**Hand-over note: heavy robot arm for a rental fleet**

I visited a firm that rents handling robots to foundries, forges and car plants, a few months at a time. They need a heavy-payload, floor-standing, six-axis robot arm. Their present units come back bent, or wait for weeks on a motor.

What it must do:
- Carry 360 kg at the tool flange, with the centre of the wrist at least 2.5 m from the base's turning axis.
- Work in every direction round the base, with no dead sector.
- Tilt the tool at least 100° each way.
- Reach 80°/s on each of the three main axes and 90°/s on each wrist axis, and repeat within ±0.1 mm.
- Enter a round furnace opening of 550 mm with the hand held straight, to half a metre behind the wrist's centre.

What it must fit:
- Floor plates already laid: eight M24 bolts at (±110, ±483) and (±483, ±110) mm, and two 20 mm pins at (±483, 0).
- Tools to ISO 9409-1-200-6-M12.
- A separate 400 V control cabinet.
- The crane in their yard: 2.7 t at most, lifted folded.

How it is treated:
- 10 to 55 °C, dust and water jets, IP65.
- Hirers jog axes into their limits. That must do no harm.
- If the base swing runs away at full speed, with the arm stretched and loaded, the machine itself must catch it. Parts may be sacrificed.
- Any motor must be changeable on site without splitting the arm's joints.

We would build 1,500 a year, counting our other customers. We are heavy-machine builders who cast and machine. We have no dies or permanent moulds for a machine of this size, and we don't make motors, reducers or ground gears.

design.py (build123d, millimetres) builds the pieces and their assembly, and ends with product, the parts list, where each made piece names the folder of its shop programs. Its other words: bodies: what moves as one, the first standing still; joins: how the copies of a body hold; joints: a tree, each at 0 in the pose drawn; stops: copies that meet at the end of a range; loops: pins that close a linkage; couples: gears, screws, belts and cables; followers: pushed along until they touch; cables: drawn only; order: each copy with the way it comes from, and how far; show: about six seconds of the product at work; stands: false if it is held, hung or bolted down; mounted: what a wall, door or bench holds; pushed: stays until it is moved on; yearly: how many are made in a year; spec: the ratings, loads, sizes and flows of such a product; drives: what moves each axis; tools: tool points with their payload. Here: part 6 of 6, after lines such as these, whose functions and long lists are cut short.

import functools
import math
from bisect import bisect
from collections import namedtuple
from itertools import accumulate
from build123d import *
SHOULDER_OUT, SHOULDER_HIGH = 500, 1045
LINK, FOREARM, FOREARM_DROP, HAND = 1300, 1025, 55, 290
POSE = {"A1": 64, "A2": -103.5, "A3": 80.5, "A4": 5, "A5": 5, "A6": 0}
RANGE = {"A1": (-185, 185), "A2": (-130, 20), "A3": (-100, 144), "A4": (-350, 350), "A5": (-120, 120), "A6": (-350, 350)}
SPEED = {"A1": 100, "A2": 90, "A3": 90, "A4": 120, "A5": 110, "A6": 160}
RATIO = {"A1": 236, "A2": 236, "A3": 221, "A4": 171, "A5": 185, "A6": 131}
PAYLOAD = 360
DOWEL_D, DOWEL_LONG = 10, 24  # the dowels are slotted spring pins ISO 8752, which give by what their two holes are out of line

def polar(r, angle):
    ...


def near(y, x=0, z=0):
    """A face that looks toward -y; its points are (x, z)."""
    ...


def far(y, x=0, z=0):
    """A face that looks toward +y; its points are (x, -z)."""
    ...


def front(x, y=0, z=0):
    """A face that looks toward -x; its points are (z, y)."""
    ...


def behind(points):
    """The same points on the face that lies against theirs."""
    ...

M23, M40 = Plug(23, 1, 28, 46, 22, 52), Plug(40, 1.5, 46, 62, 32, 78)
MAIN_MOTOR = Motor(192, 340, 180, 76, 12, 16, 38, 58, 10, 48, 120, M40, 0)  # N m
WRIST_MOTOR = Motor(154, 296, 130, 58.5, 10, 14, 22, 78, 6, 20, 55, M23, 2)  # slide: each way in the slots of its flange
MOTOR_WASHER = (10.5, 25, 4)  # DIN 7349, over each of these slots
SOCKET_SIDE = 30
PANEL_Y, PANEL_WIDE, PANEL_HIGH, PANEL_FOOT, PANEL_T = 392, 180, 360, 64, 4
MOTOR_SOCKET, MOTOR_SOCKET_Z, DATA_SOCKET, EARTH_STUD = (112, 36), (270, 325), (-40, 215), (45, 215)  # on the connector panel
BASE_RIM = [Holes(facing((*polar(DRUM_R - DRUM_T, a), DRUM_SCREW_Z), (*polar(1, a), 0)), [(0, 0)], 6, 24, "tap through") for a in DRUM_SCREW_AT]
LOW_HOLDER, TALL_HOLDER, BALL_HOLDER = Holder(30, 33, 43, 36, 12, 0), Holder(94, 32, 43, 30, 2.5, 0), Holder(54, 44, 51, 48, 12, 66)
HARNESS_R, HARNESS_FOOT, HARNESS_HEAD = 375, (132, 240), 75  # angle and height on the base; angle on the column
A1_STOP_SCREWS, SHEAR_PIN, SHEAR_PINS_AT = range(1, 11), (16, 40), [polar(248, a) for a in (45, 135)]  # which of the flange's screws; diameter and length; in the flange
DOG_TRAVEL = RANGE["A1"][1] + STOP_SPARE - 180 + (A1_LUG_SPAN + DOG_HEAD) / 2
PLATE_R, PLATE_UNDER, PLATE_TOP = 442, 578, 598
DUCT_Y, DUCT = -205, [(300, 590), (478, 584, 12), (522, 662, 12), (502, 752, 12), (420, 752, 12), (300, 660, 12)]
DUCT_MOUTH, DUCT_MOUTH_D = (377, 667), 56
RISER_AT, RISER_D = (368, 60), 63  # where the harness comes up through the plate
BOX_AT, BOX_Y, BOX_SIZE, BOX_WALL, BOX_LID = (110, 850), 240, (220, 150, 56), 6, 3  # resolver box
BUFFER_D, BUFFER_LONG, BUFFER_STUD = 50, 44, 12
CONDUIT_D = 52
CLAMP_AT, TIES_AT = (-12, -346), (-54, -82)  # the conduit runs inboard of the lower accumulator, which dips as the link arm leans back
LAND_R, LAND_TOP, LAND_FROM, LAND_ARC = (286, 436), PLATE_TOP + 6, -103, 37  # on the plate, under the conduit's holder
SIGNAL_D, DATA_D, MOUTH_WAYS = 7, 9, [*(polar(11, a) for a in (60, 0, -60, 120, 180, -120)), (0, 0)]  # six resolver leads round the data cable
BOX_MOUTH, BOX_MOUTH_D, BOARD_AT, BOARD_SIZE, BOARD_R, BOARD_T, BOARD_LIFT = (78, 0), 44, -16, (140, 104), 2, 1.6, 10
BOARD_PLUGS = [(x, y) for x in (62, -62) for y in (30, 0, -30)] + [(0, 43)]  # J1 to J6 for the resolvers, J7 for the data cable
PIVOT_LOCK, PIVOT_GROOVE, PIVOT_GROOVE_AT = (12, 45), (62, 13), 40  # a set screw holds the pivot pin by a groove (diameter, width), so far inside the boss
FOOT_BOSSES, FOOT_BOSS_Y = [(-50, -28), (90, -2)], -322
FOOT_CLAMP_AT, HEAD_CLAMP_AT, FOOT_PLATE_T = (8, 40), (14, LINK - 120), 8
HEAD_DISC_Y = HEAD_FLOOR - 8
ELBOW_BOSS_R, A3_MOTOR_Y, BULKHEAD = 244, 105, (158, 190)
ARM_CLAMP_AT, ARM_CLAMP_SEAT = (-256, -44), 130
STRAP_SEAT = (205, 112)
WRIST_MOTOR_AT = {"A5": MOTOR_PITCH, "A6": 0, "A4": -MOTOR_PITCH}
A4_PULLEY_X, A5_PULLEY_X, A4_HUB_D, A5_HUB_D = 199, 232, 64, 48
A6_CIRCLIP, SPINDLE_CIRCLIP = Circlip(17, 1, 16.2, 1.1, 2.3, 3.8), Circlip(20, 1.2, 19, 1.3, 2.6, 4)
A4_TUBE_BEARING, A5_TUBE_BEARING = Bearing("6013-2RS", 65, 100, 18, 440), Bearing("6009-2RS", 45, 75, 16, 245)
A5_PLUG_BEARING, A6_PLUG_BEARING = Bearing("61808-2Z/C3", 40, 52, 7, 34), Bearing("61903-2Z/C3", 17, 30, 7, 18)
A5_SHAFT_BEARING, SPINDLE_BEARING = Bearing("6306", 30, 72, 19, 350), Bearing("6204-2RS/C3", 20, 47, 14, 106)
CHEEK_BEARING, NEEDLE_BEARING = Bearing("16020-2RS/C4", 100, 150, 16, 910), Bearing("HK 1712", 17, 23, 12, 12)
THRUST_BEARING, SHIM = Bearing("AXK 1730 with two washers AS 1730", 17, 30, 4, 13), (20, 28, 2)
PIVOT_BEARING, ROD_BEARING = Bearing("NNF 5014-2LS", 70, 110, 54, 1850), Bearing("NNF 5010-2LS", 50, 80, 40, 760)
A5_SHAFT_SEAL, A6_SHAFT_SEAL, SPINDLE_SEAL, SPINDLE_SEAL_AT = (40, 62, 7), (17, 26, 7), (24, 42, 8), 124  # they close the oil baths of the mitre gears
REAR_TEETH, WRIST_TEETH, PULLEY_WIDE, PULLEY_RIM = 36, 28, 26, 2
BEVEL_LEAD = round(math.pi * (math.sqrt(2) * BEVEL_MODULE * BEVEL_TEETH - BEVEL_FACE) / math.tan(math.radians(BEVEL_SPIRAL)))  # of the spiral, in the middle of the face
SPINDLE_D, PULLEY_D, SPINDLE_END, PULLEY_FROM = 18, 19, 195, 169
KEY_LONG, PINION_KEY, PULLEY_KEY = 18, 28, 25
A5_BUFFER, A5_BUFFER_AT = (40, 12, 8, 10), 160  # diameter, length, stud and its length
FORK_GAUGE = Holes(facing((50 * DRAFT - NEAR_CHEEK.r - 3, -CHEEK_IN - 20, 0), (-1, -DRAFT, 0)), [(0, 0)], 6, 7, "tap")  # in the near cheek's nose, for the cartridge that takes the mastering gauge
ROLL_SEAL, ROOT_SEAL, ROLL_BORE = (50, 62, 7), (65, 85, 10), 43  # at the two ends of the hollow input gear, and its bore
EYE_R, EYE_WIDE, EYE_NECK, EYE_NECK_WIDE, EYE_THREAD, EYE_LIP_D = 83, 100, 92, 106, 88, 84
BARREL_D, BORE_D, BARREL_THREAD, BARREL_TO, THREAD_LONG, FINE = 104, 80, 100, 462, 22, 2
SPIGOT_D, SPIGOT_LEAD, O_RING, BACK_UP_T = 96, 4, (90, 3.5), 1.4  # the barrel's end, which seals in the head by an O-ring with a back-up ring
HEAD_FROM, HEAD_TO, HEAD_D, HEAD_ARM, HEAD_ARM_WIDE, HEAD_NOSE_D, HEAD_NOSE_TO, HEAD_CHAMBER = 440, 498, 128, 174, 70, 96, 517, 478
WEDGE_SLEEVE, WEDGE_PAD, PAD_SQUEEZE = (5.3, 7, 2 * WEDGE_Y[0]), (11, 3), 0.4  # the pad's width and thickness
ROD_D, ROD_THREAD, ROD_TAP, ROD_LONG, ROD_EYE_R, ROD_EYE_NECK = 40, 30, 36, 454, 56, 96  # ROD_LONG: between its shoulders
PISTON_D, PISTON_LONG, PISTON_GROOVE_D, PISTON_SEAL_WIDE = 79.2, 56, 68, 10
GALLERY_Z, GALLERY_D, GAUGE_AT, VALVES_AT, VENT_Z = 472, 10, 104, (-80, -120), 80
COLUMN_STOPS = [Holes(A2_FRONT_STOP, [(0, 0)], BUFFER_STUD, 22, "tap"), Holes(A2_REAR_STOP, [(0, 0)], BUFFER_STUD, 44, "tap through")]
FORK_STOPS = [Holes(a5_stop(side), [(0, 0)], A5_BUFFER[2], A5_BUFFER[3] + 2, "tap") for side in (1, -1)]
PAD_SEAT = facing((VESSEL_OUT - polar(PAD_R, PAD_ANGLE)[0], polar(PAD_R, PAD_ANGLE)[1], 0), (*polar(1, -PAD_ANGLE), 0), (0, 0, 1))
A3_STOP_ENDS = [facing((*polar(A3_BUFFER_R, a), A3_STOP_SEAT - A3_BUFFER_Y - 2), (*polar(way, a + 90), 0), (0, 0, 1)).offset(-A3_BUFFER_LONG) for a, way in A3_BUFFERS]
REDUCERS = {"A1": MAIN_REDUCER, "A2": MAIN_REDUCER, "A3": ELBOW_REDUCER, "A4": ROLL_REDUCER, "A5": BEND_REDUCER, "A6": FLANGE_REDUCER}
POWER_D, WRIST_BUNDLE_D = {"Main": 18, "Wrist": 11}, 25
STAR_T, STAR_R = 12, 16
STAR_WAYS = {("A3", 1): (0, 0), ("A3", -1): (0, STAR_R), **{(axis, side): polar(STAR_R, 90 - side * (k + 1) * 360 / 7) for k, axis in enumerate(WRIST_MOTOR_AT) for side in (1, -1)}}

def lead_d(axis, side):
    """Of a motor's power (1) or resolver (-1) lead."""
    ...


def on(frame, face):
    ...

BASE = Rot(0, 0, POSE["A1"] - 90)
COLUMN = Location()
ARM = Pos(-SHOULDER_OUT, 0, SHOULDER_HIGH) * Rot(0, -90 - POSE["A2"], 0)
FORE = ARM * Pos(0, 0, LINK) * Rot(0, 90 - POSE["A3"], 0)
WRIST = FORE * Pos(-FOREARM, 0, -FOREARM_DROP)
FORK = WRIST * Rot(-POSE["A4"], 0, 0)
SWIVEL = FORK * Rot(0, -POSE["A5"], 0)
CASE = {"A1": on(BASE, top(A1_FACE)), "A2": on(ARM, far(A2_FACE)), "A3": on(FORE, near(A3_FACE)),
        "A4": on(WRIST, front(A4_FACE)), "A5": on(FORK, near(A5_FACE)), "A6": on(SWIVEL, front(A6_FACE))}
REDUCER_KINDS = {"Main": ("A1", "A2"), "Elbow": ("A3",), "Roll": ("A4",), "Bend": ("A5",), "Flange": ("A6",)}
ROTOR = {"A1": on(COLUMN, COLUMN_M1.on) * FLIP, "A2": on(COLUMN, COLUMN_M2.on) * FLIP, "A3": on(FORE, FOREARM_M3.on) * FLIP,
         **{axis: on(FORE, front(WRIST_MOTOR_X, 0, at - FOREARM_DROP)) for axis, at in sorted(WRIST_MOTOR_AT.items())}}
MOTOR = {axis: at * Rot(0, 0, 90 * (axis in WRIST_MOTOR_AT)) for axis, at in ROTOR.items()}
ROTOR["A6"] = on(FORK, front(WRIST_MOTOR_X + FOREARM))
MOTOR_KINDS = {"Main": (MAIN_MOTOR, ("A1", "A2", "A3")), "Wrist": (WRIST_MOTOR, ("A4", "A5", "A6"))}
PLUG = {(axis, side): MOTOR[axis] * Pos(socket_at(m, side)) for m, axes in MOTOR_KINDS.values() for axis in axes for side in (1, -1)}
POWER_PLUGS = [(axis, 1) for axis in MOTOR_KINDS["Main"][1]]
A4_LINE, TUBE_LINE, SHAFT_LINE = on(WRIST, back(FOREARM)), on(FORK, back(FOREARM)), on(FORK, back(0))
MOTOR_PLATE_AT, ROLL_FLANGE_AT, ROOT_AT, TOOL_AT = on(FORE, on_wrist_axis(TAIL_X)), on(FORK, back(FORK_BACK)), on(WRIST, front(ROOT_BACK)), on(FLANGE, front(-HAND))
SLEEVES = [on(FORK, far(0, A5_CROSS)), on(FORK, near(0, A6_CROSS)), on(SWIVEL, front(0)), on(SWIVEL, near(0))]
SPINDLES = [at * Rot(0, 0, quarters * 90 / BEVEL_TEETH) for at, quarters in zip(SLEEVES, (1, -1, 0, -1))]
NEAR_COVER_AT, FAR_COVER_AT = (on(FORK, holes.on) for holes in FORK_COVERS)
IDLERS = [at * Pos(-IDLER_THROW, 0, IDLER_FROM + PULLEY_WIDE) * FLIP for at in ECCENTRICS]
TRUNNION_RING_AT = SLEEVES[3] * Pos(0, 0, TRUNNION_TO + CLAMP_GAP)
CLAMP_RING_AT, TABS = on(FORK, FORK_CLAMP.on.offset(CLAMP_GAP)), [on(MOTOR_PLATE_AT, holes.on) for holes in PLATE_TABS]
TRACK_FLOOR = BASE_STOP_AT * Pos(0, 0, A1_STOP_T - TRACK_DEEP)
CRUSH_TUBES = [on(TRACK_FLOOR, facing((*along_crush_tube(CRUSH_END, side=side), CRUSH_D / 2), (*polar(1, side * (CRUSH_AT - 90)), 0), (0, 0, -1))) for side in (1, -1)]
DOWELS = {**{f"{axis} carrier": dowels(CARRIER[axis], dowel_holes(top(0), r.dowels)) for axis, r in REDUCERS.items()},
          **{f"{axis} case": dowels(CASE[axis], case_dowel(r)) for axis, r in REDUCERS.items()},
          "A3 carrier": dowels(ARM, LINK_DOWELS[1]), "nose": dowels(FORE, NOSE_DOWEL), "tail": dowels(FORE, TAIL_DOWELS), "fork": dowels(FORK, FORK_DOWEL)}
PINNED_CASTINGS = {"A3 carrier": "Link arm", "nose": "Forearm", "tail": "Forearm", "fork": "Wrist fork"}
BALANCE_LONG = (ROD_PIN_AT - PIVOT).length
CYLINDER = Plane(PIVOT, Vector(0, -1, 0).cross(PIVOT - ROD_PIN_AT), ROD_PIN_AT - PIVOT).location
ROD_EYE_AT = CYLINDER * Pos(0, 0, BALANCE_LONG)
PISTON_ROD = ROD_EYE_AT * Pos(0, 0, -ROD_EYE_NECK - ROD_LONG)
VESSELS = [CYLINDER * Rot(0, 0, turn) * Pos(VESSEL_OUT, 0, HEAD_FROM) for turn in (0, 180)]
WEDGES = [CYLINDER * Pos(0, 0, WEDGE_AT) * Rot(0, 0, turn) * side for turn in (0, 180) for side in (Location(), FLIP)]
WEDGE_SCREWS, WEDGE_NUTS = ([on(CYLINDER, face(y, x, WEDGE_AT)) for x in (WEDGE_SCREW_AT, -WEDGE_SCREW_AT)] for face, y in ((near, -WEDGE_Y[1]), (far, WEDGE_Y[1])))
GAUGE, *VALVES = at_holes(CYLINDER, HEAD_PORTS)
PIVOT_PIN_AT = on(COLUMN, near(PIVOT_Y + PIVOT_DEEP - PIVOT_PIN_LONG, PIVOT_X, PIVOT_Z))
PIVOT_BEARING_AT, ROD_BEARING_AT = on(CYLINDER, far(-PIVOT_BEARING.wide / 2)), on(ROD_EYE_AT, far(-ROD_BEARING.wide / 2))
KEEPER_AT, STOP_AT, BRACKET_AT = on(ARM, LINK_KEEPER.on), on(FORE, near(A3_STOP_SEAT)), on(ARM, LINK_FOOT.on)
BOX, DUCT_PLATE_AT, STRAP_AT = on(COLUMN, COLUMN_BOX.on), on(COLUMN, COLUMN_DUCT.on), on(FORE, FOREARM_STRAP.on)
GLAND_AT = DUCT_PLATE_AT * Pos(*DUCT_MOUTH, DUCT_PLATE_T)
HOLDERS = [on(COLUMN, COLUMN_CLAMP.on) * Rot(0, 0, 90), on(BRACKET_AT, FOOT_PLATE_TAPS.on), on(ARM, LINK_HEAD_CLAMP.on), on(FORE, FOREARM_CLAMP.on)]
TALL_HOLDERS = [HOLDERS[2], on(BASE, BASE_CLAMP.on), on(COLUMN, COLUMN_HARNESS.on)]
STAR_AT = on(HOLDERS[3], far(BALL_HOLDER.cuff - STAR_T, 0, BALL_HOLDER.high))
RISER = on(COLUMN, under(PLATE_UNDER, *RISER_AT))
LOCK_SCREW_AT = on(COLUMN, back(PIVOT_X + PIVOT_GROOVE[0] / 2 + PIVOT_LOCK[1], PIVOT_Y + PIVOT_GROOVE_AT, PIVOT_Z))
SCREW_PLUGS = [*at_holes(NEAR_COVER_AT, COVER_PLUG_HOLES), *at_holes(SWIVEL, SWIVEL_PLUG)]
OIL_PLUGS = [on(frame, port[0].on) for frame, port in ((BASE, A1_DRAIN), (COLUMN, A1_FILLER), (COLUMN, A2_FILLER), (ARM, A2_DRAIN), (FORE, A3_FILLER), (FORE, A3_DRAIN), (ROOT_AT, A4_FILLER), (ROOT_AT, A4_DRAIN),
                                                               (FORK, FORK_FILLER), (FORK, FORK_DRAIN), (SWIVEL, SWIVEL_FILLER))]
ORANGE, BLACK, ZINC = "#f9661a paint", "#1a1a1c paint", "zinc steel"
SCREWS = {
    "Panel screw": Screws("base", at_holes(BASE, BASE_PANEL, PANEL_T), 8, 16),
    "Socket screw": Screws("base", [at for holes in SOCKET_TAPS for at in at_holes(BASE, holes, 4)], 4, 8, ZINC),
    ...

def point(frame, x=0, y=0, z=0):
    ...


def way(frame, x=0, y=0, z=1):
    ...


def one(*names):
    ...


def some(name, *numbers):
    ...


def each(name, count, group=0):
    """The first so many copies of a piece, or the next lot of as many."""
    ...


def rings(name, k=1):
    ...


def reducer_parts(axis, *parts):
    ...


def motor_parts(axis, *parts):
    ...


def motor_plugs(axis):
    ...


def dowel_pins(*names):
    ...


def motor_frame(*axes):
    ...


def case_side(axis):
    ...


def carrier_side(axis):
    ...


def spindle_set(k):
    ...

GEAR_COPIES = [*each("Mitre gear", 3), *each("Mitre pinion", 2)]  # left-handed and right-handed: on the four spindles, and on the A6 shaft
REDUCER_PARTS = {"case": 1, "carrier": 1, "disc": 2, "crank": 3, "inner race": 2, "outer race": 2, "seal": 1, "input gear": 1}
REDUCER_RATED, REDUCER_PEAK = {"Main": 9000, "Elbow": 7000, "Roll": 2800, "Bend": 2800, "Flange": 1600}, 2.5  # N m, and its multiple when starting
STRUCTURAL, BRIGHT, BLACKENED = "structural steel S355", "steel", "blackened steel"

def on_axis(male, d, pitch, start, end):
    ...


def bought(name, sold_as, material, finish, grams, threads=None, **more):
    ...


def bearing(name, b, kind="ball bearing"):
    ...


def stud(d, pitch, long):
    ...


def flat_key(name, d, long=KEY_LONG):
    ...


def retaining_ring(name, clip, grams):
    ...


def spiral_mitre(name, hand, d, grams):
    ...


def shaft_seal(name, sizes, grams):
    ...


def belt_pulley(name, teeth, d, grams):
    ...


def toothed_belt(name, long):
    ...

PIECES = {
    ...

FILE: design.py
    **bought("Power plug", "M40 servo plug, keyed, 75 A", "zinc", "nickel", 450, on_axis(False, *M40[:2], 0, 11)),
    **bearing("A4 tube bearing", A4_TUBE_BEARING), **bearing("A5 tube bearing", A5_TUBE_BEARING), **bearing("A5 shaft bearing", A5_SHAFT_BEARING),
    **bearing("Spindle bearing", SPINDLE_BEARING), **bearing("Cheek bearing", CHEEK_BEARING), **bearing("A5 plug bearing", A5_PLUG_BEARING), **bearing("A6 plug bearing", A6_PLUG_BEARING),
    **bought("Needle bush", f"drawn-cup needle bearing {NEEDLE_BEARING.name}", "steel", BRIGHT, NEEDLE_BEARING.grams),
    **bought("Thrust bearing", f"needle thrust bearing {THRUST_BEARING.name}", "steel", BRIGHT, THRUST_BEARING.grams),
    **bought("Shim ring", "support ring DIN 988 S 20 x 28 x 2", "steel", BRIGHT, 5), **bought("Retaining washer", "washer DIN 440 R 6.6 x 22 x 2", "steel", ZINC, 5),
    **retaining_ring("A6 shaft circlip", A6_CIRCLIP, 1), **retaining_ring("Spindle circlip", SPINDLE_CIRCLIP, 1),
    **bought("Motor washer", "heavy washer DIN 7349 {} x {} x {}".format(*MOTOR_WASHER), "steel", ZINC, 13),
    **bought("Dowel pin", f"slotted spring pin ISO 8752 {DOWEL_D} x {DOWEL_LONG}", "spring steel", BLACKENED, 9), "Earth nut": {"bought": "ISO4032 M6", "finish": ZINC},
    "Keeper washer": {"bought": "ISO7089 M8", "finish": ZINC},
    "Pivot lock screw": {"bought": "ISO4026 M{}x{}".format(*PIVOT_LOCK)}, "Wedge nut": {"bought": "ISO7040 M5", "finish": ZINC},
    **bought("Wedge sleeve", "spacer sleeve {} x {} x {}".format(*WEDGE_SLEEVE), "steel", ZINC, 6), **bought("Wedge pad", "self-adhesive rubber pad 18 x 11 x 3, 70 Shore A", "rubber NBR", "black rubber", 1),
    **{name: piece for part, grams in (("eccentric", 230), ("wheel", 240)) for name, piece in bought(f"Idler {part}", "toothed idler 8MGT, 22 teeth, with one rim and sealed bearings, on an eccentric", "steel", BRIGHT, grams).items()},
    **bearing("Pivot bearing", PIVOT_BEARING, "roller bearing"), **bearing("Rod bearing", ROD_BEARING, "roller bearing"),
    **flat_key("Spindle key", SPINDLE_D), **flat_key("A5 pinion key", 28, PINION_KEY),
    **flat_key("A4 tube key", A4_HUB_D), **flat_key("A5 tube key", A5_HUB_D), **bought("Pulley key", f"parallel key DIN 6885 AB 6 x 6 x {PULLEY_KEY}", "steel", BRIGHT, 7),
    **spiral_mitre("Mitre gear", "left", SPINDLE_D, 290), **spiral_mitre("Mitre pinion", "right", SPINDLE_D, 290), **spiral_mitre("A5 pinion", "right", 28, 290),
    **belt_pulley("Wrist pulley", WRIST_TEETH, PULLEY_D, 650), **belt_pulley("Motor pulley", REAR_TEETH, WRIST_MOTOR.shaft_d, 1130),
    **belt_pulley("A4 tube pulley", REAR_TEETH, A4_HUB_D, 560), **belt_pulley("A5 tube pulley", REAR_TEETH, A5_HUB_D, 840),
    **toothed_belt("Motor belt", 608), **toothed_belt("A5 belt", 800), **toothed_belt("A6 belt", 640),
    **shaft_seal("Elbow input seal", (55, 72, 10), 25), **shaft_seal("Roll input seal", ROOT_SEAL, 32), **shaft_seal("Roll inner seal", ROLL_SEAL, 12),
    **shaft_seal("A5 shaft seal", A5_SHAFT_SEAL, 18), **shaft_seal("A6 shaft seal", A6_SHAFT_SEAL, 5), **shaft_seal("Spindle seal", SPINDLE_SEAL, 11),
    **bought("Lid gasket", "die-cut foam gasket, 3 thick", "EPDM foam", "black rubber", 2),
    **bought("Elbow cap", "end cap 80 x 10", "rubber NBR", ORANGE, 45), **bought("Access cap", "end cap 110 x 12", "rubber NBR", ORANGE, 90), **bought("Belt cap", "end cap 55 x 10", "rubber NBR", ORANGE, 22),
    **bought("Gauge cartridge", "gauge cartridge M6 with its cap", "steel", ZINC, 8, stud(6, 1, 6)),
    **bought("Oil plug", "taper plug DIN 906 M12 x 1.5", "steel", ORANGE, 7, on_axis(True, 12, 1.5, -2, -12)),
    # the plugs, valves, gauge and accumulators have a sealing ring sunk in their collar, which is not drawn
    **bought("Screw plug", "screw plug DIN 908 M16 x 1.5", "steel", ORANGE, 24, stud(16, 1.5, 12)), **bought("Gallery plug", "screw plug DIN 908 M12 x 1.5", "steel", ZINC, 11, stud(12, 1.5, 9)),
    **bought("Accumulator", "diaphragm accumulator 3.5 l, 330 bar, nitrogen", "steel", BLACK, 10700, on_axis(True, 22, 1.5, 0, 14)),
    **bought("Gauge", "pressure gauge 63, 400 bar", "stainless steel 304", "stainless steel", 190, stud(12, 1.5, 10)), **bought("Gauge dial", "pressure gauge 63, 400 bar", "aluminium", "white paint", 10),
    **bought("Filling valve", "filling valve M12 x 1.5, with a burst disc for 330 bar", "steel", ZINC, 190, stud(12, 1.5, 10)), **bought("Test coupling", "test coupling M12 x 1.5, 400 bar", "steel", ZINC, 70, stud(12, 1.5, 10)),
    "Barrel seal": {"bought": "ORING {}x{}".format(*O_RING)}, **bought("Back-up ring", "slit back-up ring 90.4 x 96 x 1.4", "PTFE", "white plastic", 2, flexible=True),
    **bought("Bellows clip", "worm-drive hose clip DIN 3017, 90 to 110", "stainless steel 304", "stainless steel", 35),
    **bought("Collar clip", "worm-drive hose clip DIN 3017, 40 to 60", "stainless steel 304", "stainless steel", 20),
    **bought("Eye shim", "laminated shim 88 x 104 x 2, in leaves of 0.05", "steel", BLACK, 37), **bought("Eye nipple", "grease nipple DIN 71412 M6", "steel", ZINC, 3, stud(6, 1, 5.5)),
    **bought("Breather", "breather M12 x 1.5", "steel", ZINC, 50, stud(12, 1.5, 10)), **bought("Grease nipple", "grease nipple M12 x 1.5", "steel", ZINC, 25, stud(12, 1.5, 10)),
    **bought("Piston seal", "piston seal 80 x 68 x 10", "TPU", "blue plastic", 17), **bought("Rod seal", "compact rod seal 40 x 50 x 7 with a fabric back, for 400 bar", "rubber NBR", "black rubber", 7),
    **bought("Guide ring", "slit guide band 77 x 80 x 10", "PTFE", "grey plastic", 8, flexible=True), **bought("Rod wiper", "wiper 40 x 50 x 5", "TPU", "blue plastic", 3),
    **bought("Guide bush", "plain bush 40 x 44 x 20, lined with PTFE, runs dry", "phosphor bronze", "bronze", 42), **bought("Bellows", "rod bellows 96 / 40, 110 to 380 long", "rubber NBR", "black rubber", 200),
    **bought("Shoulder buffer", "polyurethane buffer 50 x 44, M12", "TPU", "#f2efe6 plastic", 130, stud(BUFFER_STUD, 1.75, 16)),
    **bought("Elbow buffer", "polyurethane buffer 50 x 36, M12", "TPU", "#f2efe6 plastic", 110, stud(BUFFER_STUD, 1.75, 16)),
    **bought("Wrist buffer", "polyurethane buffer 40 x 12, M8", "TPU", "black plastic", 28, stud(A5_BUFFER[2], 1.25, A5_BUFFER[3])),
    **bought("Track buffer", "polyurethane plug buffer 38 x 20, for a bore of 32", "TPU", "#f2efe6 plastic", 37),
    **bought("Shear pin", "hardened dowel pin ISO 8734 {} m6 x {}".format(*SHEAR_PIN), "steel", BRIGHT, 63), **bought("Conduit tie", "cable tie 2.5 x 200", "PA6", "white plastic", 1),
    **bought("Riser grommet", "conduit grommet NW 48, for a wall of 20", "rubber EPDM", "black rubber", 30),
    **bought("Conduit holder", "ribbed conduit clamp NW 48 with a hinged cap", "PA6", "black plastic", 105), **bought("Tall holder", "ribbed conduit clamp NW 48 with a hinged cap, on a post", "PA6", "black plastic", 185),
    **bought("Cable star", "slit cable star NW 48, for eight leads", "rubber EPDM", "black rubber", 20), **bought("Blind grommet", "blind grommet 56, for a wall of 4", "rubber EPDM", "black rubber", 9),
    **bought("Ball holder", "ribbed conduit clamp NW 48 with a screwed cap and an end cuff", "PA6", "black plastic", 365), **bought("Conduit gland", "conduit grommet NW 48", "rubber EPDM", "black rubber", 30),
    **bought("Lead grommet", "slit cable grommet 44, for seven leads", "rubber EPDM", "black rubber", 15),
    **bought("Motor socket", "modular bulkhead connector size 24B, 9 contacts 690 V 100 A, 6 for the brakes, earth", "aluminium", "grey paint", 620),
    **bought("Wrist socket", "modular bulkhead connector size 24B, 9 contacts 690 V 40 A, 6 for the brakes, earth", "aluminium", "grey paint", 520),
    **bought("Data socket", "M23 data socket, 17 poles", "zinc", "nickel", 90, stud(20, 1.5, 10)),
    **bought("Drum trim", "edge protector with a soft sealing lip, for 2 mm sheet, 2740 long", "rubber EPDM", "black rubber", 175),
    **bought("Floor washer", "washer 25 x 56 x 6, hardened", "steel", BLACKENED, 93), **bought("Floor bolt", "foundation bolt M24, hexagon head", "steel", ZINC, 400),
    **{name: {"bought": f"{s.standard} M{s.d}x{s.long}", "finish": s.finish} for name, s in SCREWS.items()},
}

BODIES = {
    "base": [*one("Base frame"), *case_side("A1")],
    "dog": one("Trailing dog"),
    "column": [*one("Rotating column", "Duct plate", "Conduit gland", "Blind grommet", "Resolver box", "Lead grommet", "Resolver board", "Resolver lid", "Conduit holder", "Pivot pin", "Pivot spacer", "Pivot bearing inner", "Grease nipple", "Lid gasket"), *some("Oil plug", 2, 3),
               *one("Riser grommet", "Pivot lock screw"), "Tall holder-3", *each("Conduit tie", 2), *each("Shoulder buffer", 2), *carrier_side("A1"), *carrier_side("A2"), *motor_frame("A1", "A2")],
    "link arm": [*one("Link arm", "Conduit bracket", "Tall holder", "Elbow cap", "Rod pin", "Pin keeper", "Rod bearing inner"), "Conduit holder-2", "Oil plug-4", *each("Keeper washer", 3), *case_side("A2"), *carrier_side("A3")],
    "forearm": [*one("Forearm", "Elbow stop", "Elbow input seal", "Access cap", "Ball holder", "Cable star", "Cable strap", "Motor plate", "A4 tube bearing outer", "A5 tube bearing outer", "Wrist root", "Roll input seal"),
                *each("Elbow buffer", 2), *each("Tension tab", 2), *each("Motor washer", 12), *each("Motor belt", 2), *each("Belt cap", 2), *each("Retaining washer", 2), *each("Oil plug", 4, 1), *dowel_pins("nose", "tail"),
                *case_side("A3"), *case_side("A4"), *motor_frame("A3", "A4", "A5", "A6")],
    "fork": [*one("Wrist fork", "Roll flange", "Near cover", "Far cover", "Gauge cartridge", "A5 shaft bearing outer", "Cheek bearing outer", "Bearing clamp ring", "A5 belt", "A6 belt", "Roll inner seal", "A5 shaft seal"), *each("Screw plug", 2),
             *each("Idler eccentric", 2), *each("Wrist buffer", 2), *each("Spindle seal", 2), *some("Oil plug", 9, 10), "Needle bush-2", *dowel_pins("fork"),
             *some("Bearing cartridge", 1, 2), *each("Spindle bearing outer", 4), *carrier_side("A4"), *case_side("A5")],
    "swivel": [*one("Swivel housing", "Trunnion", "Cheek bearing inner", "Trunnion ring"), "Bearing cartridge-3", "Screw plug-3", "Spindle seal-3", "Oil plug-11", *each("Spindle bearing outer", 4, 1), *carrier_side("A5"), *case_side("A6")],
    "flange": [*one("Tool flange"), *carrier_side("A6")],
    **{f"{axis} rotor": [*motor_parts(axis, "rotor"), *reducer_parts(axis, "input gear")] for axis in ("A1", "A2", "A3")},
    "A4 rotor": [*motor_parts("A4", "rotor"), "Motor pulley-1"],
    "A4 line": [*one("A4 drive tube", "A4 tube pulley", "A4 tube key", "A4 tube bearing inner", "A5 plug bearing outer"), *reducer_parts("A4", "input gear")],
    "A5 rotor": [*motor_parts("A5", "rotor"), "Motor pulley-2"],
    "A5 line": one("A5 drive tube", "A5 tube pulley", "A5 tube key", "A5 tube bearing inner", "A5 input shaft", "A5 pinion", "A5 pinion key", "A5 shaft bearing inner", "Needle bush",
                   "A5 plug bearing inner", "A6 plug bearing outer", "A6 shaft seal"),
    "A5 cross shaft": [*spindle_set(1), "Wrist pulley-1"],
    "A5 input": [*reducer_parts("A5", "input gear"), "Wrist pulley-3"],
    "A6 line": [*motor_parts("A6", "rotor"), *one("A6 drive tube", "A6 input shaft", "Thrust bearing", "A6 shaft circlip", "A6 plug bearing inner"), "Mitre pinion-2", "Spindle key-5"],
    "A6 cross shaft": [*spindle_set(2), "Wrist pulley-2"],
    "A5 tensioner": ["Idler wheel-1"], "A6 tensioner": ["Idler wheel-2"],
    "A6 idler": [*spindle_set(4), "Wrist pulley-4"],
    "A6 input": [*spindle_set(3), *reducer_parts("A6", "input gear")],
    "cylinder": [*one("Cylinder eye", "Cylinder barrel", "Cylinder head", "Bellows", "Bellows clip", "Barrel seal", "Rod seal", "Guide bush", "Gauge", "Gauge dial", "Breather", "Filling valve", "Gallery plug", "Pivot bearing outer"),
                 *one("Eye shim", "Eye nipple", "Collar clip", "Rod wiper"), *each("Accumulator", 2), *each("Test coupling", 2), *each("Vessel wedge", 4), *each("Wedge nut", 2),
                 *one("Back-up ring"), *each("Wedge pad", 4), *each("Wedge sleeve", 2)],
    "piston": [*one("Piston", "Piston seal", "Piston rod", "Rod eye", "Rod bearing outer"), *each("Guide ring", 2)],
}
for name, s in SCREWS.items():
    BODIES[s.body] += each(name, len(s.seats))


def pressed(*pairs):
    return [[a if a[-1].isdigit() else f"{a}-1", b if b[-1].isdigit() else f"{b}-1", "press"] for a, b in pairs]


def pinned_parts(axis):
    return [part for part in ("carrier", "case") if f"{axis} {part}" not in PINNED_CASTINGS]


SLEEVE_COPIES = [*each("Bearing cartridge", 3), "Trunnion-1"]
# Over their keys, the hardened gears are pressed on cold, and the pulleys and the A6 tube are shrunk on: the fit alone carries the motors' 55 N m twice over,
# so that no key is hammered when a drive reverses. The small bearings are tight on their journals only.
JOINS = [
    ["Bellows clip-1", "Bellows-1", "clamp"], ["Collar clip-1", "Bellows-1", "clamp"], *([pad, wedge, "glue"] for pad, wedge in zip(each("Wedge pad", 4), each("Vessel wedge", 4))),
    *pressed(("Drum trim", "Drum guard"), ("Bellows", "Cylinder head"), ("Gauge dial", "Gauge"), ("A6 drive tube", "Wrist motor rotor-3"), ("Flange reducer input gear", "Spindle-3"),
             ("Conduit gland", "Duct plate"), ("Blind grommet", "Duct plate"), ("Cable star", "Ball holder"), ("Lead grommet", "Resolver box"), ("Elbow cap", "Link arm"), ("Access cap", "Forearm"), ("Elbow input seal", "Forearm"), ("Roll input seal", "Wrist root"),
             ("Pivot bearing inner", "Pivot pin"), ("Pivot bearing outer", "Cylinder eye"), ("Rod bearing outer", "Rod eye"),
             ("Barrel seal", "Cylinder barrel"), ("Rod seal", "Cylinder head"), ("Guide bush", "Cylinder head"), ("Rod wiper", "Cylinder head"), ("Riser grommet", "Rotating column"),
             *((cap, "Forearm") for cap in each("Belt cap", 2)), *zip(each("Track buffer", 2), each("Crush tube", 2)), *((pin, *reducer_parts("A1", "case")) for pin in each("Shear pin", 2)),
             ("A4 tube bearing inner", "A4 drive tube"), ("A4 tube bearing outer", "Forearm"), ("A4 tube pulley", "A4 drive tube"),
             ("A5 tube bearing inner", "A5 drive tube"), ("A5 tube bearing outer", "Motor plate"), ("A5 tube pulley", "A5 drive tube"),
             ("A5 shaft bearing inner", "A5 input shaft"), ("A5 shaft bearing outer", "Wrist fork"),
             ("A5 plug bearing inner", "A5 input shaft"), ("A6 plug bearing inner", "A6 input shaft"),
             ("Needle bush", "A5 input shaft"), ("Needle bush-2", "Wrist fork"), ("Roll inner seal", "Roll flange"), ("A5 shaft seal", "Roll flange"), ("A6 shaft seal", "A5 input shaft"),
             ("Spindle seal-1", "Bearing cartridge-1"), ("Spindle seal-2", "Bearing cartridge-2"), ("Spindle seal-3", "Trunnion"),
             ("A5 pinion", "A5 input shaft"), ("Mitre pinion-2", "A6 input shaft"), ("Wrist pulley-3", "Bend reducer input gear"),
             *zip(GEAR_COPIES, each("Spindle", 4)), *zip(each("Pulley key", 4), each("Spindle", 4)), *((f"Wrist pulley-{k}", f"Spindle-{k}") for k in (1, 2, 4)),
             *((f"Motor pulley-{k}", f"Wrist motor rotor-{k}") for k in (1, 2)),
             ("Cheek bearing inner", "Trunnion"), ("Cheek bearing outer", "Wrist fork"),
             *((pin, *reducer_parts(axis, part)) for axis in REDUCERS for part in pinned_parts(axis) for pin in dowel_pins(f"{axis} {part}")),
             *((pin, piece) for name, piece in PINNED_CASTINGS.items() for pin in dowel_pins(name)),
             *((f"Spindle bearing inner-{k + 1}", f"Spindle-{k // 2 + 1}") for k in range(8))),
]


# ---- Axes, drive trains and the counterbalance
def hinge(name, carried_by, moves, frame, sense=1, **more):
    return {"name": name, "type": "hinge", "on": carried_by, "moves": moves, "at": point(frame), "axis": way(frame, z=sense), **more}


def robot_axis(axis, carried_by, moves, frame, sense):
    return hinge(axis, carried_by, moves, frame, sense, range=[limit - POSE[axis] for limit in RANGE[axis]])


def gearing(body, carried_by, frame):
    return hinge(body, carried_by, body, frame)


PISTON_Z = BALANCE_LONG - ROD_EYE_NECK - ROD_LONG
JOINTS = [
    robot_axis("A1", "base", "column", COLUMN, -1), robot_axis("A2", "column", "link arm", on(ARM, near(0)), 1), robot_axis("A3", "link arm", "forearm", on(FORE, near(0)), 1),
    robot_axis("A4", "forearm", "fork", on(WRIST, front(0)), 1), robot_axis("A5", "fork", "swivel", on(FORK, near(0)), 1), robot_axis("A6", "swivel", "flange", TOOL_AT, 1),
    # the A2 rotor runs in its motor on the column, and its turns are counted from the link arm
    gearing("A1 rotor", "column", ROTOR["A1"]), gearing("A2 rotor", "link arm", ROTOR["A2"]), gearing("A3 rotor", "forearm", ROTOR["A3"]),
    gearing("A4 line", "forearm", CASE["A4"]), gearing("A4 rotor", "forearm", ROTOR["A4"]),
    # the A5 and A6 lines run in the forearm's bearings too, and their turns are counted from the fork
    gearing("A5 input", "fork", CASE["A5"]), gearing("A5 cross shaft", "fork", SPINDLES[0]), gearing("A5 line", "fork", SHAFT_LINE), gearing("A5 rotor", "forearm", ROTOR["A5"]),
    gearing("A6 input", "swivel", SPINDLES[2]), gearing("A6 idler", "swivel", SPINDLES[3]), gearing("A6 cross shaft", "fork", SPINDLES[1]), gearing("A6 line", "fork", SHAFT_LINE),
    gearing("A5 tensioner", "fork", IDLERS[0]), gearing("A6 tensioner", "fork", IDLERS[1]),
    hinge("A1 dog", "base", "dog", TRACK_FLOOR, range=[-DOG_TRAVEL, DOG_TRAVEL], lifts_off=True),
    hinge("balancer pivot", "column", "cylinder", on(CYLINDER, far(0))),
    {"name": "balancer stroke", "type": "slide", "on": "cylinder", "moves": "piston", "at": point(PISTON_ROD), "axis": way(CYLINDER),
     "range": [round(EYE_NECK + THREAD_LONG + PISTON_LONG - PISTON_Z, 2), round(HEAD_CHAMBER - PISTON_Z, 2)]},
]


def reduction(follows, axis, sense):
    return {"follows": follows, "drive": axis, "ratio": sense * RATIO[axis], "between": [reducer_parts(axis, "input gear")[0], reducer_parts(axis, "crank")[0]], "unit": True}


def mitred(follows, drive, *gears):
    return {"follows": follows, "drive": drive, "ratio": -1, "between": list(gears)}


def belted(follows, drive, driver, follower, strap):
    return {"follows": follows, "drive": drive, "between": [follower, driver], "belt": strap}


COUPLES = [
    reduction("A1 rotor", "A1", 1), reduction("A2 rotor", "A2", -1), reduction("A3 rotor", "A3", -1),
    reduction("A4 line", "A4", 1), belted("A4 rotor", "A4 line", "A4 tube pulley-1", "Motor pulley-1", "Motor belt-1"),
    reduction("A5 input", "A5", 1), belted("A5 cross shaft", "A5 input", "Wrist pulley-3", "Wrist pulley-1", "A5 belt-1"),
    mitred("A5 line", "A5 cross shaft", "A5 pinion-1", "Mitre gear-1"), belted("A5 rotor", "A5 line", "A5 tube pulley-1", "Motor pulley-2", "Motor belt-2"),
    reduction("A6 input", "A6", 1), mitred("A6 idler", "A6 input", "Mitre pinion-1", "Mitre gear-3"),
    belted("A6 cross shaft", "A6 idler", "Wrist pulley-4", "Wrist pulley-2", "A6 belt-1"), mitred("A6 line", "A6 cross shaft", "Mitre pinion-2", "Mitre gear-2"),
    belted("A5 tensioner", "A5 cross shaft", "Wrist pulley-1", "Idler wheel-1", "A5 belt-1"), belted("A6 tensioner", "A6 cross shaft", "Wrist pulley-2", "Idler wheel-2", "A6 belt-1"),
]
EFFICIENCY = 0.8


def drive(axis, **more):
    """What the motor gives through its gearing, or what the reducer bears if that is less."""
    m = MAIN_MOTOR if axis in MOTOR_KINDS["Main"][1] else WRIST_MOTOR
    gain, limit = RATIO[axis] * EFFICIENCY, next(REDUCER_RATED[kind] for kind, axes in REDUCER_KINDS.items() if axis in axes)
    return {"joint": axis, "by": motor_parts(axis, "stator", "rotor"), "rated": round(min(m.rated * gain, limit)), "peak": round(min(m.peak * gain, REDUCER_PEAK * limit)),
            "speed": SPEED[axis], "brake": True, **more}


# ---- Order of assembly. A piece comes down the z axis of the frame named, or up it if its travel is negative.
def put(what, frame=None, travel=0):
    what = what if isinstance(what, list) else [what if what[0] == "@" or what[-1].isdigit() else f"{what}-1"]
    return {"put": what, **({"from": way(frame, z=math.copysign(1, travel)), "travel": abs(travel)} if travel else {})}


def sprung_in(what):
    """A seal or a circlip, which is opened or folded to go into its groove."""
    return {**put(what), "in_place": "opened"}


def sideways(what, frame, travel=20):
    return put(what, frame * Rot(0, 90, 0), travel)


def screw_in(name, first=0, count=None, travel=0):
    s = SCREWS[name]
    return put(each(name, len(s.seats))[first:][:count], s.seats[first], travel or s.long + 2)

def led_in(what, frame, *moves):
    """Several straight moves in a frame, from the piece's place outward."""
    return {"put": what, "path": [way(frame, *move) for move in moves]}


def group(name, frame, travel, *steps):
    return [{"group": name, "steps": list(steps)}, put(f"@{name}", frame, travel)]


def dowel_in(name):
    return put(dowel_pins(name), DOWELS[name][0], DOWEL_LONG / 2 + 4)


def fit_reducer(axis, travel, *more):
    """The input gear of A6 comes loose, and is on its spindle by then."""
    parts = [part for part in REDUCER_PARTS if (axis, part) != ("A6", "input gear")]
    return group(f"{axis} reducer", CASE[axis], travel, put(reducer_parts(axis, *parts)), *(dowel_in(f"{axis} {part}") for part in pinned_parts(axis)), *more)


def plug_in(*numbers):
    return [put(f"Oil plug-{k}", OIL_PLUGS[k - 1], 14) for k in numbers]


def fit_crush_tube(k):
    return group(f"crush tube {k}", BASE, 50, put(f"Crush tube-{k}"), put(f"Track buffer-{k}", CRUSH_TUBES[k - 1], 20))


def fit_belt(axis, k, *more):
    """The pulley on cross shaft k and any more that are still to come, the belt, and the idler between them."""
    at = SLEEVES[k - 1]
    return [put(some("Wrist pulley", k, *more), at, 40), put(f"{axis} belt", at, 40), put([f"Idler eccentric-{k}", f"Idler wheel-{k}"], at, 60), screw_in(f"{axis} idler screw")]


def fit_motor(axis, travel):
    return [put(motor_parts(axis), MOTOR[axis], -travel), screw_in(f"{axis} motor screw")]


def fit_spindle(k, travel, *seal, hand=0, last=()):
    """A sleeve with its two bearings, spindle, circlip, keys and mitre gear. hand: of a gear whose mate is there, so that it goes into mesh with a twist."""
    at = SPINDLES[k - 1]
    built, fitted = group(f"spindle {k}", at, travel, put(SLEEVE_COPIES[k - 1]), put(rings("Spindle bearing", 2 * k - 1), at, -20), put(f"Spindle-{k}", at, 130), *(put(name, at, 80) for name in seal),
                          put(rings("Spindle bearing", 2 * k), at, 70), sprung_in(f"Spindle circlip-{k}"), put(f"Shim ring-{k}", at, -30), sideways([f"Spindle key-{k}", f"Pulley key-{k}"], at),
                          put(GEAR_COPIES[k - 1], at, -30), *last)
    return [built, {**fitted, **({"lead": hand * BEVEL_LEAD, "at": point(at)} if hand else {})}]


def fit_wedges(k, first, second):
    """Screw k comes with one wedge and its sleeve; the other wedge and the nut come from the far side."""
    padded = lambda n: [put(f"Vessel wedge-{n}"), put(f"Wedge pad-{n}", on(WEDGES[n - 1], PAD_SEAT), 10)]
    return [*group(f"wedge {first}", WEDGE_SCREWS[0], 120, *padded(first), screw_in("Wedge screw", k - 1, 1), put(f"Wedge sleeve-{k}", WEDGE_NUTS[0], 70)),
            *group(f"wedge {second}", WEDGE_NUTS[0], 70, *padded(second)), put(f"Wedge nut-{k}", WEDGE_NUTS[0], 70)]


def wrist_motor(axis, k):
    """It comes in slid toward the middle, so that its slack belt is led onto its pulley through the hole in the far wall; then its jack screw draws it out, and the belt is measured there."""
    return [*group(f"{axis} motor", MOTOR[axis], -100, put(motor_parts(axis)), put(f"Motor pulley-{k}", MOTOR[axis], 60)),
            put(f"Tension tab-{k}", TABS[k - 1], 20), screw_in("Tab screw", 2 * k - 2, 2), screw_in("Jack screw", k - 1, 1)]


WRIST_STEPS = [
    put("Wrist fork"), put("Needle bush-2", SHAFT_LINE, 210), dowel_in("fork"), *plug_in(9, 10), *(put(f"Wrist buffer-{k + 1}", on(FORK, holes.on), 24) for k, holes in enumerate(FORK_STOPS)),
    *group("swivel", on(SWIVEL, front(0)), 300, put("Swivel housing"), *fit_spindle(3, 130, last=[put("Flange reducer input gear", SPINDLES[2], 40)]), screw_in("Swivel cartridge screw"), put("Screw plug-3", SCREW_PLUGS[2], 20), *plug_in(11),
           *fit_reducer("A6", 110), screw_in("A6 case screw"), put("Tool flange", TOOL_AT, 30), screw_in("Flange screw")),
    # The A5 reducer takes its pulley on the bench, where the other end of its input gear stands on an anvil
    *fit_reducer("A5", -140, put("Wrist pulley-3", SLEEVES[0], 40)), screw_in("A5 case screw"), screw_in("A5 carrier screw"),
    *fit_spindle(4, 150, "Spindle seal-3", hand=1), screw_in("Trunnion screw"), put(rings("Cheek bearing"), SLEEVES[3], 80),
    put("Trunnion ring", TRUNNION_RING_AT, 70), screw_in("Trunnion ring screw"), put("Bearing clamp ring", CLAMP_RING_AT, 70), screw_in("Clamp ring screw"),
    *group("input shafts", SHAFT_LINE, 220, put("A5 input shaft"), put(rings("A5 shaft bearing"), SHAFT_LINE, -110), sideways("A5 pinion key", SHAFT_LINE), put("A5 pinion", SHAFT_LINE, -90), put("Needle bush", SHAFT_LINE, -20),
           *group("A6 shaft", SHAFT_LINE, -515, put("A6 input shaft"), sideways("Spindle key-5", SHAFT_LINE), put("Mitre pinion-2", SHAFT_LINE, 540), put("Thrust bearing", SHAFT_LINE, 520)),
           put("A6 shaft seal", SHAFT_LINE, 75), put(rings("A6 plug bearing"), SHAFT_LINE, 70), sprung_in("A6 shaft circlip")),
    *fit_spindle(1, 150, "Spindle seal-1", hand=-1), screw_in("A5 cartridge screw"), *fit_spindle(2, 150, "Spindle seal-2", hand=-1), screw_in("A6 cartridge screw"),
    *fit_belt("A5", 1), *fit_belt("A6", 2, 4),
    put("Far cover", FAR_COVER_AT, 50), screw_in("Far cover screw"), put("Near cover", NEAR_COVER_AT, 50), screw_in("Near cover screw"), put(each("Screw plug", 2), NEAR_COVER_AT, 20),
    put("Gauge cartridge", on(FORK, FORK_GAUGE.on), 8),
    *group("roll flange", ROLL_FLANGE_AT, 420, put("Roll flange"), put("A5 shaft seal", ROLL_FLANGE_AT, -12), put("Roll inner seal", ROLL_FLANGE_AT, 20)), screw_in("Roll flange screw"),
    *fit_reducer("A4", -400, screw_in("Wrist screw")), screw_in("A4 carrier screw"), put(rings("A5 plug bearing"), SHAFT_LINE, 120),
    *group("wrist root", ROOT_AT, -300, put("Wrist root"), put("Roll input seal", ROOT_AT, 70), *plug_in(7, 8)),
]
BALANCER_STEPS = [
    put("Cylinder head"), sprung_in("Rod seal"), put("Guide bush", CYLINDER, 30), put("Rod wiper", CYLINDER, 10),
    *group("piston", CYLINDER, -540, put("Piston rod"), put("Piston", CYLINDER, -44), sprung_in([*one("Piston seal"), *each("Guide ring", 2)])),
    *group("barrel", CYLINDER, -380, put("Cylinder barrel"), sprung_in("Back-up ring"), sprung_in("Barrel seal")), put("Eye shim", CYLINDER, -10), put("Cylinder eye", CYLINDER, -30), put(rings("Pivot bearing"), PIVOT_BEARING_AT, 90),
    *group("bellows", CYLINDER, 180, put("Bellows"), put("Bellows clip", CYLINDER, -20), put("Collar clip", CYLINDER, 20)), put("Rod eye", CYLINDER, 44), put(rings("Rod bearing"), ROD_BEARING_AT, 70),
    put(each("Accumulator", 2), CYLINDER, -20), *fit_wedges(1, 2, 1), *fit_wedges(2, 3, 4),
    put(one("Gauge", "Gauge dial"), GAUGE, 20), put(one("Filling valve", "Test coupling"), GAUGE, 20),
    sideways("Test coupling-2", CYLINDER), sideways("Gallery plug", CYLINDER, -20), sideways(one("Breather", "Eye nipple"), CYLINDER),
]
ORDER = [
    put("Base frame"), *plug_in(1), put(each("Floor washer", 8), BASE, 100), put(each("Floor bolt", 8), BASE, 100),
    *group("panel", BASE, 150, put("Connector panel"), put(one("Motor socket", "Wrist socket"), on(BASE, far(0)), 70), screw_in("Socket screw"), put("Data socket", on(BASE, far(0)), 30), screw_in("Earth screw"),
           put("Earth nut", on(BASE, far(0)), -10)),
    screw_in("Panel screw", travel=520), put("Trough liner", BASE, 130), put("Tall holder-2", TALL_HOLDERS[1], 20), screw_in("Base holder screw"), *fit_reducer("A1", 140), screw_in("A1 case screw"),
    *group("base stop", BASE, 80, put("Base stop"), *fit_crush_tube(1), *fit_crush_tube(2), screw_in("Crush tube screw")),
    put(each("Shear pin", 2), BASE, 45), screw_in("Base stop screw"), put("Trailing dog", BASE, 50),
    put("Drum guard", BASE, 460), *(screw_in("Drum screw", k, 1) for k in range(len(BASE_RIM))), put("Drum trim", BASE, 20),
    *group("column", COLUMN, 140, put("Rotating column"), put("Riser grommet", RISER, 30), put("Tall holder-3", TALL_HOLDERS[2], 20), screw_in("Harness holder screw")),
    led_in(each("A1 carrier screw", 16), COLUMN, (0, 0, 100), (70, 0, 0), (0, 0, 600)), *plug_in(2, 3), *fit_motor("A1", 500),
    *(put(f"Shoulder buffer-{k + 1}", on(COLUMN, holes.on), 18) for k, holes in enumerate(COLUMN_STOPS)),
    *group("link arm", CASE["A2"], -260, put("Link arm"), dowel_in("A3 carrier"), *plug_in(4), *fit_reducer("A2", 140), screw_in("A2 case screw")),
    screw_in("A2 carrier screw"), *fit_motor("A2", 280),
    *group("forearm", CASE["A3"], -120, put("Forearm"), *plug_in(5, 6), dowel_in("nose"), dowel_in("tail"), put("Elbow input seal", CASE["A3"], 100), *fit_reducer("A3", 260), screw_in("A3 case screw"),
           *group("elbow stop", STOP_AT, 60, put("Elbow stop"), *(put(f"Elbow buffer-{k + 1}", on(STOP_AT, end), 18) for k, end in enumerate(A3_STOP_ENDS))), screw_in("Stop screw")),
    screw_in("A3 carrier screw"), put("Elbow cap", CASE["A3"], 20), screw_in("Disc screw"), *fit_motor("A3", 70),
    # The wrist comes with its screws standing in their holes. They are driven one by one along the fork's flute, as A4 is turned by its input gear.
    # Then the tubes follow from behind, one at a time, greased, and each is turned until its splines take: the A5 tube with the motor plate, into whose bearing it is pressed on the bench,
    # and the A6 tube with its whole motor, before the other two motors are there.
    *group("wrist", ROOT_AT, 240, *WRIST_STEPS),
    *group("A4 tube", A4_LINE, 700, put("A4 drive tube"), put(rings("A4 tube bearing"), A4_LINE, 60), sideways("A4 tube key", A4_LINE)),
    put(each("Retaining washer", 2), A4_LINE, 80), screw_in("Retainer screw", travel=90), put("A4 tube pulley", A4_LINE, 80), put("Motor belt-1", A4_LINE, 80),
    *group("motor plate", A4_LINE, 650, put("Motor plate"), put(rings("A5 tube bearing"), A4_LINE, -20),
           *group("A5 tube", A4_LINE, -30, put("A5 drive tube"), sideways("A5 tube key", TUBE_LINE), put("A5 tube pulley", A4_LINE, 50), put("Motor belt-2", A4_LINE, 60))),
    screw_in("Motor plate screw"),
    *group("A6 motor", MOTOR["A6"], -620, put(motor_parts("A6")), put("A6 drive tube", MOTOR["A6"], 40)), *wrist_motor("A4", 1), *wrist_motor("A5", 2),
    put(each("Motor washer", 12), MOTOR_PLATE_AT, 300), screw_in("Wrist motor screw"),
    put([*one("Access cap"), *each("Belt cap", 2)], on(FORE, far(0)), 20),
    {"group": "foot holder", "steps": [put("Conduit bracket"), put("Conduit holder-2", BRACKET_AT, 20), screw_in("Foot holder screw")]},
    led_in(["@foot holder"], BRACKET_AT, (0, 0, 10), (-40, -120, 0), (0, 0, 200)), screw_in("Bracket screw"),
    put("Conduit holder-1", COLUMN, 30), screw_in("Column holder screw"), {"put": each("Conduit tie", 2), "in_place": "tied"}, put("Tall holder", HOLDERS[2], 20), screw_in("Head holder screw"),
    put("Ball holder", HOLDERS[3], 20), screw_in("Arm holder screw"), put("Cable star", STAR_AT, 20), put("Cable strap", STRAP_AT, 30), screw_in("Strap screw"),
    put("Duct plate", DUCT_PLATE_AT, 20), screw_in("Duct screw"), put(one("Conduit gland", "Blind grommet"), GLAND_AT, 20),
    *group("counterbalance", CYLINDER, -260, *BALANCER_STEPS, put("Pivot spacer", PIVOT_BEARING_AT, 40)),
    put("Pivot pin", PIVOT_PIN_AT, 220), put("Pivot lock screw", LOCK_SCREW_AT, 50), put("Grease nipple", PIVOT_PIN_AT, 20),
    *group("rod pin", KEEPER_AT, 200, put("Rod pin"), put("Pin keeper", KEEPER_AT, 10), screw_in("Rod pin screw")), put(each("Keeper washer", 3), KEEPER_AT, 10), screw_in("Keeper screw"),
    put("Resolver box", BOX, 20), screw_in("Box screw"), put("Lead grommet", BOX, 60),
    put("Resolver board", BOX, 50), screw_in("Board screw"), put("Lid gasket", BOX, 10), put("Resolver lid", BOX, 20), screw_in("Lid screw"),
    led_in(motor_plugs("A1"), MOTOR["A1"], (0, 0, 12), (50, 0, 0), (0, 0, -500)), led_in(motor_plugs("A2"), MOTOR["A2"], (0, 0, 12), (60, 0, 0), (0, 0, -300)),
    *(put(motor_plugs(axis), MOTOR[axis], 12) for axis in list(MOTOR)[2:]),
]

# ---- Electrics. The cabinet (3 x 400 V, drives, brake outputs, stop circuit) stands apart and plugs in at the connector panel.
# Rails:  motor phases, up to 400 V from the cabinet's six drives, in leads for 90 C:
#           A1 to A3 30 A, 75 A peak for 2 s, through the motor socket (100 A), 4 x 10 mm2 (40 A in the bundle) and M40 plugs (75 A)
#           A4 to A6 12 A, 33 A peak for 2 s, through the wrist socket (40 A), 4 x 2.5 mm2 (17 A in the bundle) and M23 plugs (30 A continuous)
#         brakes, 24 V from the cabinet's brake outputs, 1.5 A (A1 to A3) and 0.9 A (A4 to A6), on a pair of 1 mm2 in each motor's power lead
#         resolver board, 24 V 0.4 A through the data socket and the data cable; the board makes its own 12 V (0.33 A, for a driver to each resolver), 5 V and 3.3 V
# Motors: A1 and A2 by the base harness and their power leads; A3 to A6 by the base harness, the arm conduit and their power leads
# Resolvers and winding sensors: each by a lead of four shielded pairs to J1 to J6 of the resolver board (A3 to A6 through the arm conduit), which earths the shields
#         through its screws, takes sine and cosine by difference amplifiers, and reports by RS-485 on J7
# Earth:  the panel's earth screw and nut for the base, and a core in each power lead to the motor's housing, which is screwed to bare metal of its link
# Fuses:  the cabinet's drives and 24 V outputs limit each circuit, and the winding sensors switch an overheated motor off
# Stop:   emergency stop, gate and enabling switch act in the cabinet, on two channels: they cut the drives, and the brakes close without power


def via(body, frame, *points):
    """Points (x, y, z) of a cable's way, or (x, y, z, direction)."""
    return [[body, point(frame, *p[:3]), *(way(frame, *d) for d in p[3:])] for p in points]


def cable(d, *stretches):
    return {"d": d, "finish": "black rubber", "through": [p for stretch in stretches for p in stretch]}


def in_drum(*places):
    return [(*polar(HARNESS_R, angle), z) for angle, z in places]


def into_plug(body, axis, side):
    long = (M40 if (axis, side) in POWER_PLUGS else M23).long
    return via(body, PLUG[axis, side], (0, 0, long + 14, (0, 0, -1)), (0, 0, long, (0, 0, -1)))


def through_holder(body, frame, sense):
    return via(body, frame, (0, 0, TALL_HOLDER.high, (0, sense, 0)))


def from_board(k):
    """From connector k of the resolver board, out through the box's floor."""
    x, y = BOARD_PLUGS[k]
    dx, dy = MOUTH_WAYS[k]
    mouth = (BOX_MOUTH[0] + dx, BOX_MOUTH[1] + dy)
    over_board = [(BOX_MOUTH[0] - 44, y / 2 + dy, BOX_SIZE[2] - 14)] if x <= 0 else []
    start = (BOARD_AT + x, y, BOX_WALL + BOARD_LIFT + BOARD_T + 8, (1, (mouth[1] - y) / (mouth[0] - BOARD_AT - x), 0.3))
    return via("column", BOX, start, *over_board, (*mouth, 2, (0, 0, -1)), (*mouth, -60, (0, 0, -1)))


def by_riser(dx, dy):
    return via("column", COLUMN, (RISER_AT[0] + dx, RISER_AT[1] + dy, PLATE_TOP + 4, (0, 0, 1)))


def backward(stretch):
    return [[body, at, *([-v for v in d] for d in rest)] for body, at, *rest in reversed(stretch)]


def out_to_a2(side):
    z = 900 - 9 * side
    return via("column", COLUMN, (0, 150, z - 30), (-120, 205, z, (0, 1, 0)), (-180, 290, z + 10), (-250, 215, z + 60), (-312, 96 - 9 * side, SHOULDER_HIGH + side * SOCKET_SIDE - 20))


def on_forearm(axis, side):
    """From the conduit's end, through the cable star, over the A3 motor and under the strap, to a plug."""
    k = list(WRIST_MOTOR_AT).index(axis) if axis in WRIST_MOTOR_AT else 3
    across = 22 - 18 * k - (9 if side < 0 else 0)
    y, z = A3_MOTOR_Y + 9, STRAP_SEAT[1] + across
    start = via("forearm", STAR_AT, *((*behind([STAR_WAYS[axis, side]])[0], along, (0, 0, 1)) for along in (0, STAR_T + 4)))
    if axis == "A3":
        return start + via("forearm", FORE, (-190, 140, 165 + 9 * side), (-40, 190, 140 + 9 * side), (105, 225, 105 + 15 * side)) + into_plug("forearm", axis, side)
    plug = WRIST_MOTOR_AT[axis] - FOREARM_DROP + side * SOCKET_SIDE
    return start + via("forearm", FORE, (-180, y, z + 45), (0, y + 4, z + 22), (STRAP_SEAT[0], y, z, (1, 0, 0)), (335, y + 6 + 6 * side, (z + plug) / 2)) + into_plug("forearm", axis, side)


CONDUIT_END, ARM_CONDUIT_Z, COLUMN_CONDUIT_Z = ARM_CLAMP_AT[1] + BALL_HOLDER.cuff - STAR_T, ARM_CLAMP_SEAT + BALL_HOLDER.high, LAND_TOP + LOW_HOLDER.high
FOOT_CONDUIT_Y, HEAD_CONDUIT_Y = FOOT_BOSS_Y - FOOT_PLATE_T - LOW_HOLDER.high, HEAD_DISC_Y - TALL_HOLDER.high
CABLES = [
    # base harness: a corrugated conduit, whose loop rolls in the drum between its two holders as A1 turns
    cable(CONDUIT_D, via("base", BASE, (-MOTOR_SOCKET[0] / 2, PANEL_Y - 38, MOTOR_SOCKET_Z[0], (-1, 0, 0))), through_holder("base", TALL_HOLDERS[1], -1), via("base", BASE, *in_drum((165, 135), (200, 75), (235, 140), (248, 290))),
        via("column", COLUMN, *in_drum((200, 440), (158, 478), (116, 482))), through_holder("column", TALL_HOLDERS[2], 1),
        via("column", COLUMN, *in_drum((38, 458)), (*RISER_AT, PLATE_UNDER - 6, (0, 0, 1)), (DUCT_MOUTH[0] - 4, -75, DUCT_MOUTH[1], (0, -1, 0)),
            (DUCT_MOUTH[0], DUCT_Y + 30, DUCT_MOUTH[1], (0, -1, 0)))),
    # arm conduit: four holders clamp it. Its arch over the elbow is 850 long, and the ends of A3's range take 820 at a radius of three diameters
    cable(CONDUIT_D, via("column", COLUMN, (DUCT_MOUTH[0], DUCT_Y + 30, DUCT_MOUTH[1], (0, -1, 0)), (DUCT_MOUTH[0], DUCT_Y - 26, DUCT_MOUTH[1], (0, -1, 0)), (225, CLAMP_AT[1] + 6, COLUMN_CONDUIT_Z + 2, (-1, -0.1, -0.05)),
                         (*CLAMP_AT, COLUMN_CONDUIT_Z, (-1, 0, 0)), *((x - 1, CLAMP_AT[1], COLUMN_CONDUIT_Z, (-1, 0, 0)) for x in TIES_AT), (-236, -366, 646), (-398, -380, 708)),
        via("link arm", ARM, (FOOT_CLAMP_AT[0] + 22, FOOT_CONDUIT_Y - 4, -110), (FOOT_CLAMP_AT[0], FOOT_CONDUIT_Y, FOOT_CLAMP_AT[1], (0, 0, 1)), (10, -366, LINK / 2),
            (HEAD_CLAMP_AT[0], HEAD_CONDUIT_Y, HEAD_CLAMP_AT[1], (0, 0, 1)), (-3, -400, 1293, (-0.34, -0.5, 0.81)), (-74, -462, 1377, (-0.75, -0.32, 0.59)), (-172, -462, 1439, (-0.86, 0.33, 0.44))),
        via("forearm", FORE, (-288, -381, 130, (-0.5, 0.89, 0.07)), (-310, -266, 137, (0.12, 0.98, 0.13)), (-280, -167, 159, (0.33, 0.92, 0.28)), (*ARM_CLAMP_AT, ARM_CONDUIT_Z, (0, 1, 0)),
            (ARM_CLAMP_AT[0], CONDUIT_END, ARM_CONDUIT_Z, (0, 1, 0)))),
    # leads; each is drawn only as far as the harness or conduit that it runs on in
    cable(DATA_D, via("base", BASE, (DATA_SOCKET[0], PANEL_Y - 26, DATA_SOCKET[1], (0, -1, 0)), (-85, 335, 222), (*in_drum((118, 250))[0], (-1, -0.5, 0)))),
    cable(WRIST_BUNDLE_D, via("base", BASE, (-MOTOR_SOCKET[0] / 2, PANEL_Y - 38, MOTOR_SOCKET_Z[1], (-1, 0, 0)), (*in_drum((120, 270))[0], (-1, -0.5, -0.4)))),
    cable(DATA_D, by_riser(-8, 8), via("column", COLUMN, (290, 80, 740)), backward(from_board(6))),
    cable(POWER_D["Main"], by_riser(-10, -6), via("column", COLUMN, (250, 0, 700), (150, -26, 730)), into_plug("column", "A1", 1)),
    cable(SIGNAL_D, from_board(0), via("column", COLUMN, (170, 100, 770), (135, 45, 765)), into_plug("column", "A1", -1)),
    cable(POWER_D["Main"], by_riser(6, 10), via("column", COLUMN, (280, 110, 720), (140, 150, 790)), out_to_a2(1), into_plug("column", "A2", 1)),
    cable(SIGNAL_D, from_board(1), via("column", COLUMN, (140, 130, 870)), out_to_a2(-1), into_plug("column", "A2", -1)),
    *(cable(SIGNAL_D, from_board(k), via("column", COLUMN, (270, 60, 820 - 8 * k), (DUCT_MOUTH[0] - 22 + 4 * k, -70, DUCT_MOUTH[1] + 12, (0, -1, -0.1)))) for k in range(2, 6)),
    *(cable(lead_d(*lead), on_forearm(*lead)) for lead in STAR_WAYS),
]


product = {
    "name": "Six-axis heavy-payload robot arm",
    "yearly": 1500,
    "pieces": PIECES,
    "bodies": BODIES,
    "joins": JOINS,
    "joints": JOINTS,
    "loops": [{"between": ["piston", "link arm"], "at": point(ROD_EYE_AT), "axis": [0, 1, 0]}],
    "couples": COUPLES,
    "stops": [{"joint": "A1 dog", "at": side * DOG_TRAVEL, "between": ["Trailing dog-1", plug]} for side, plug in zip((1, -1), each("Track buffer", 2))],
    "followers": [{"joint": "A1 dog", "between": one("Trailing dog", "Rotating column"), "pushed": True}],
    "drives": [drive("A1"), drive("A2"), drive("A3"), drive("A4"), drive("A5", **{"with": "A4"}), drive("A6", **{"with": "A4"})],
    "tools": [{"on": "Tool flange-1", "at": point(TOOL_AT), "payload_kg": PAYLOAD}],
    "cables": CABLES,
    "order": ORDER,
    "show": [{"move": {"A1": 40, "A2": 70, "A3": -35, "A4": -5, "A5": 70}, "seconds": 1.6}, {"move": {"A2": 20, "A3": -20, "A6": 180}, "seconds": 1.2},
             {"move": {"A1": -100, "A2": 45, "A3": -10, "A4": 120, "A5": -60}, "seconds": 1.8}, {"move": {"A1": 0, "A2": 0, "A3": 0, "A4": 0, "A5": 0, "A6": 0}, "seconds": 1.6}],
    "stands": False,
    "mounted": [*one("Base frame"), *each("Floor bolt", 8)],
    "spec": {"grams": 2417000, "ip": 65, "volts": 400, "mates": [["Tool flange-1", "PCD 200"]],
             "flows": [{"of": "oil", "bar": 330, "in": point(CYLINDER, BORE_D / 2 - 10, 0, GALLERY_Z), "out": point(vessel, z=-30), "bore": 5} for vessel in VESSELS]},
}
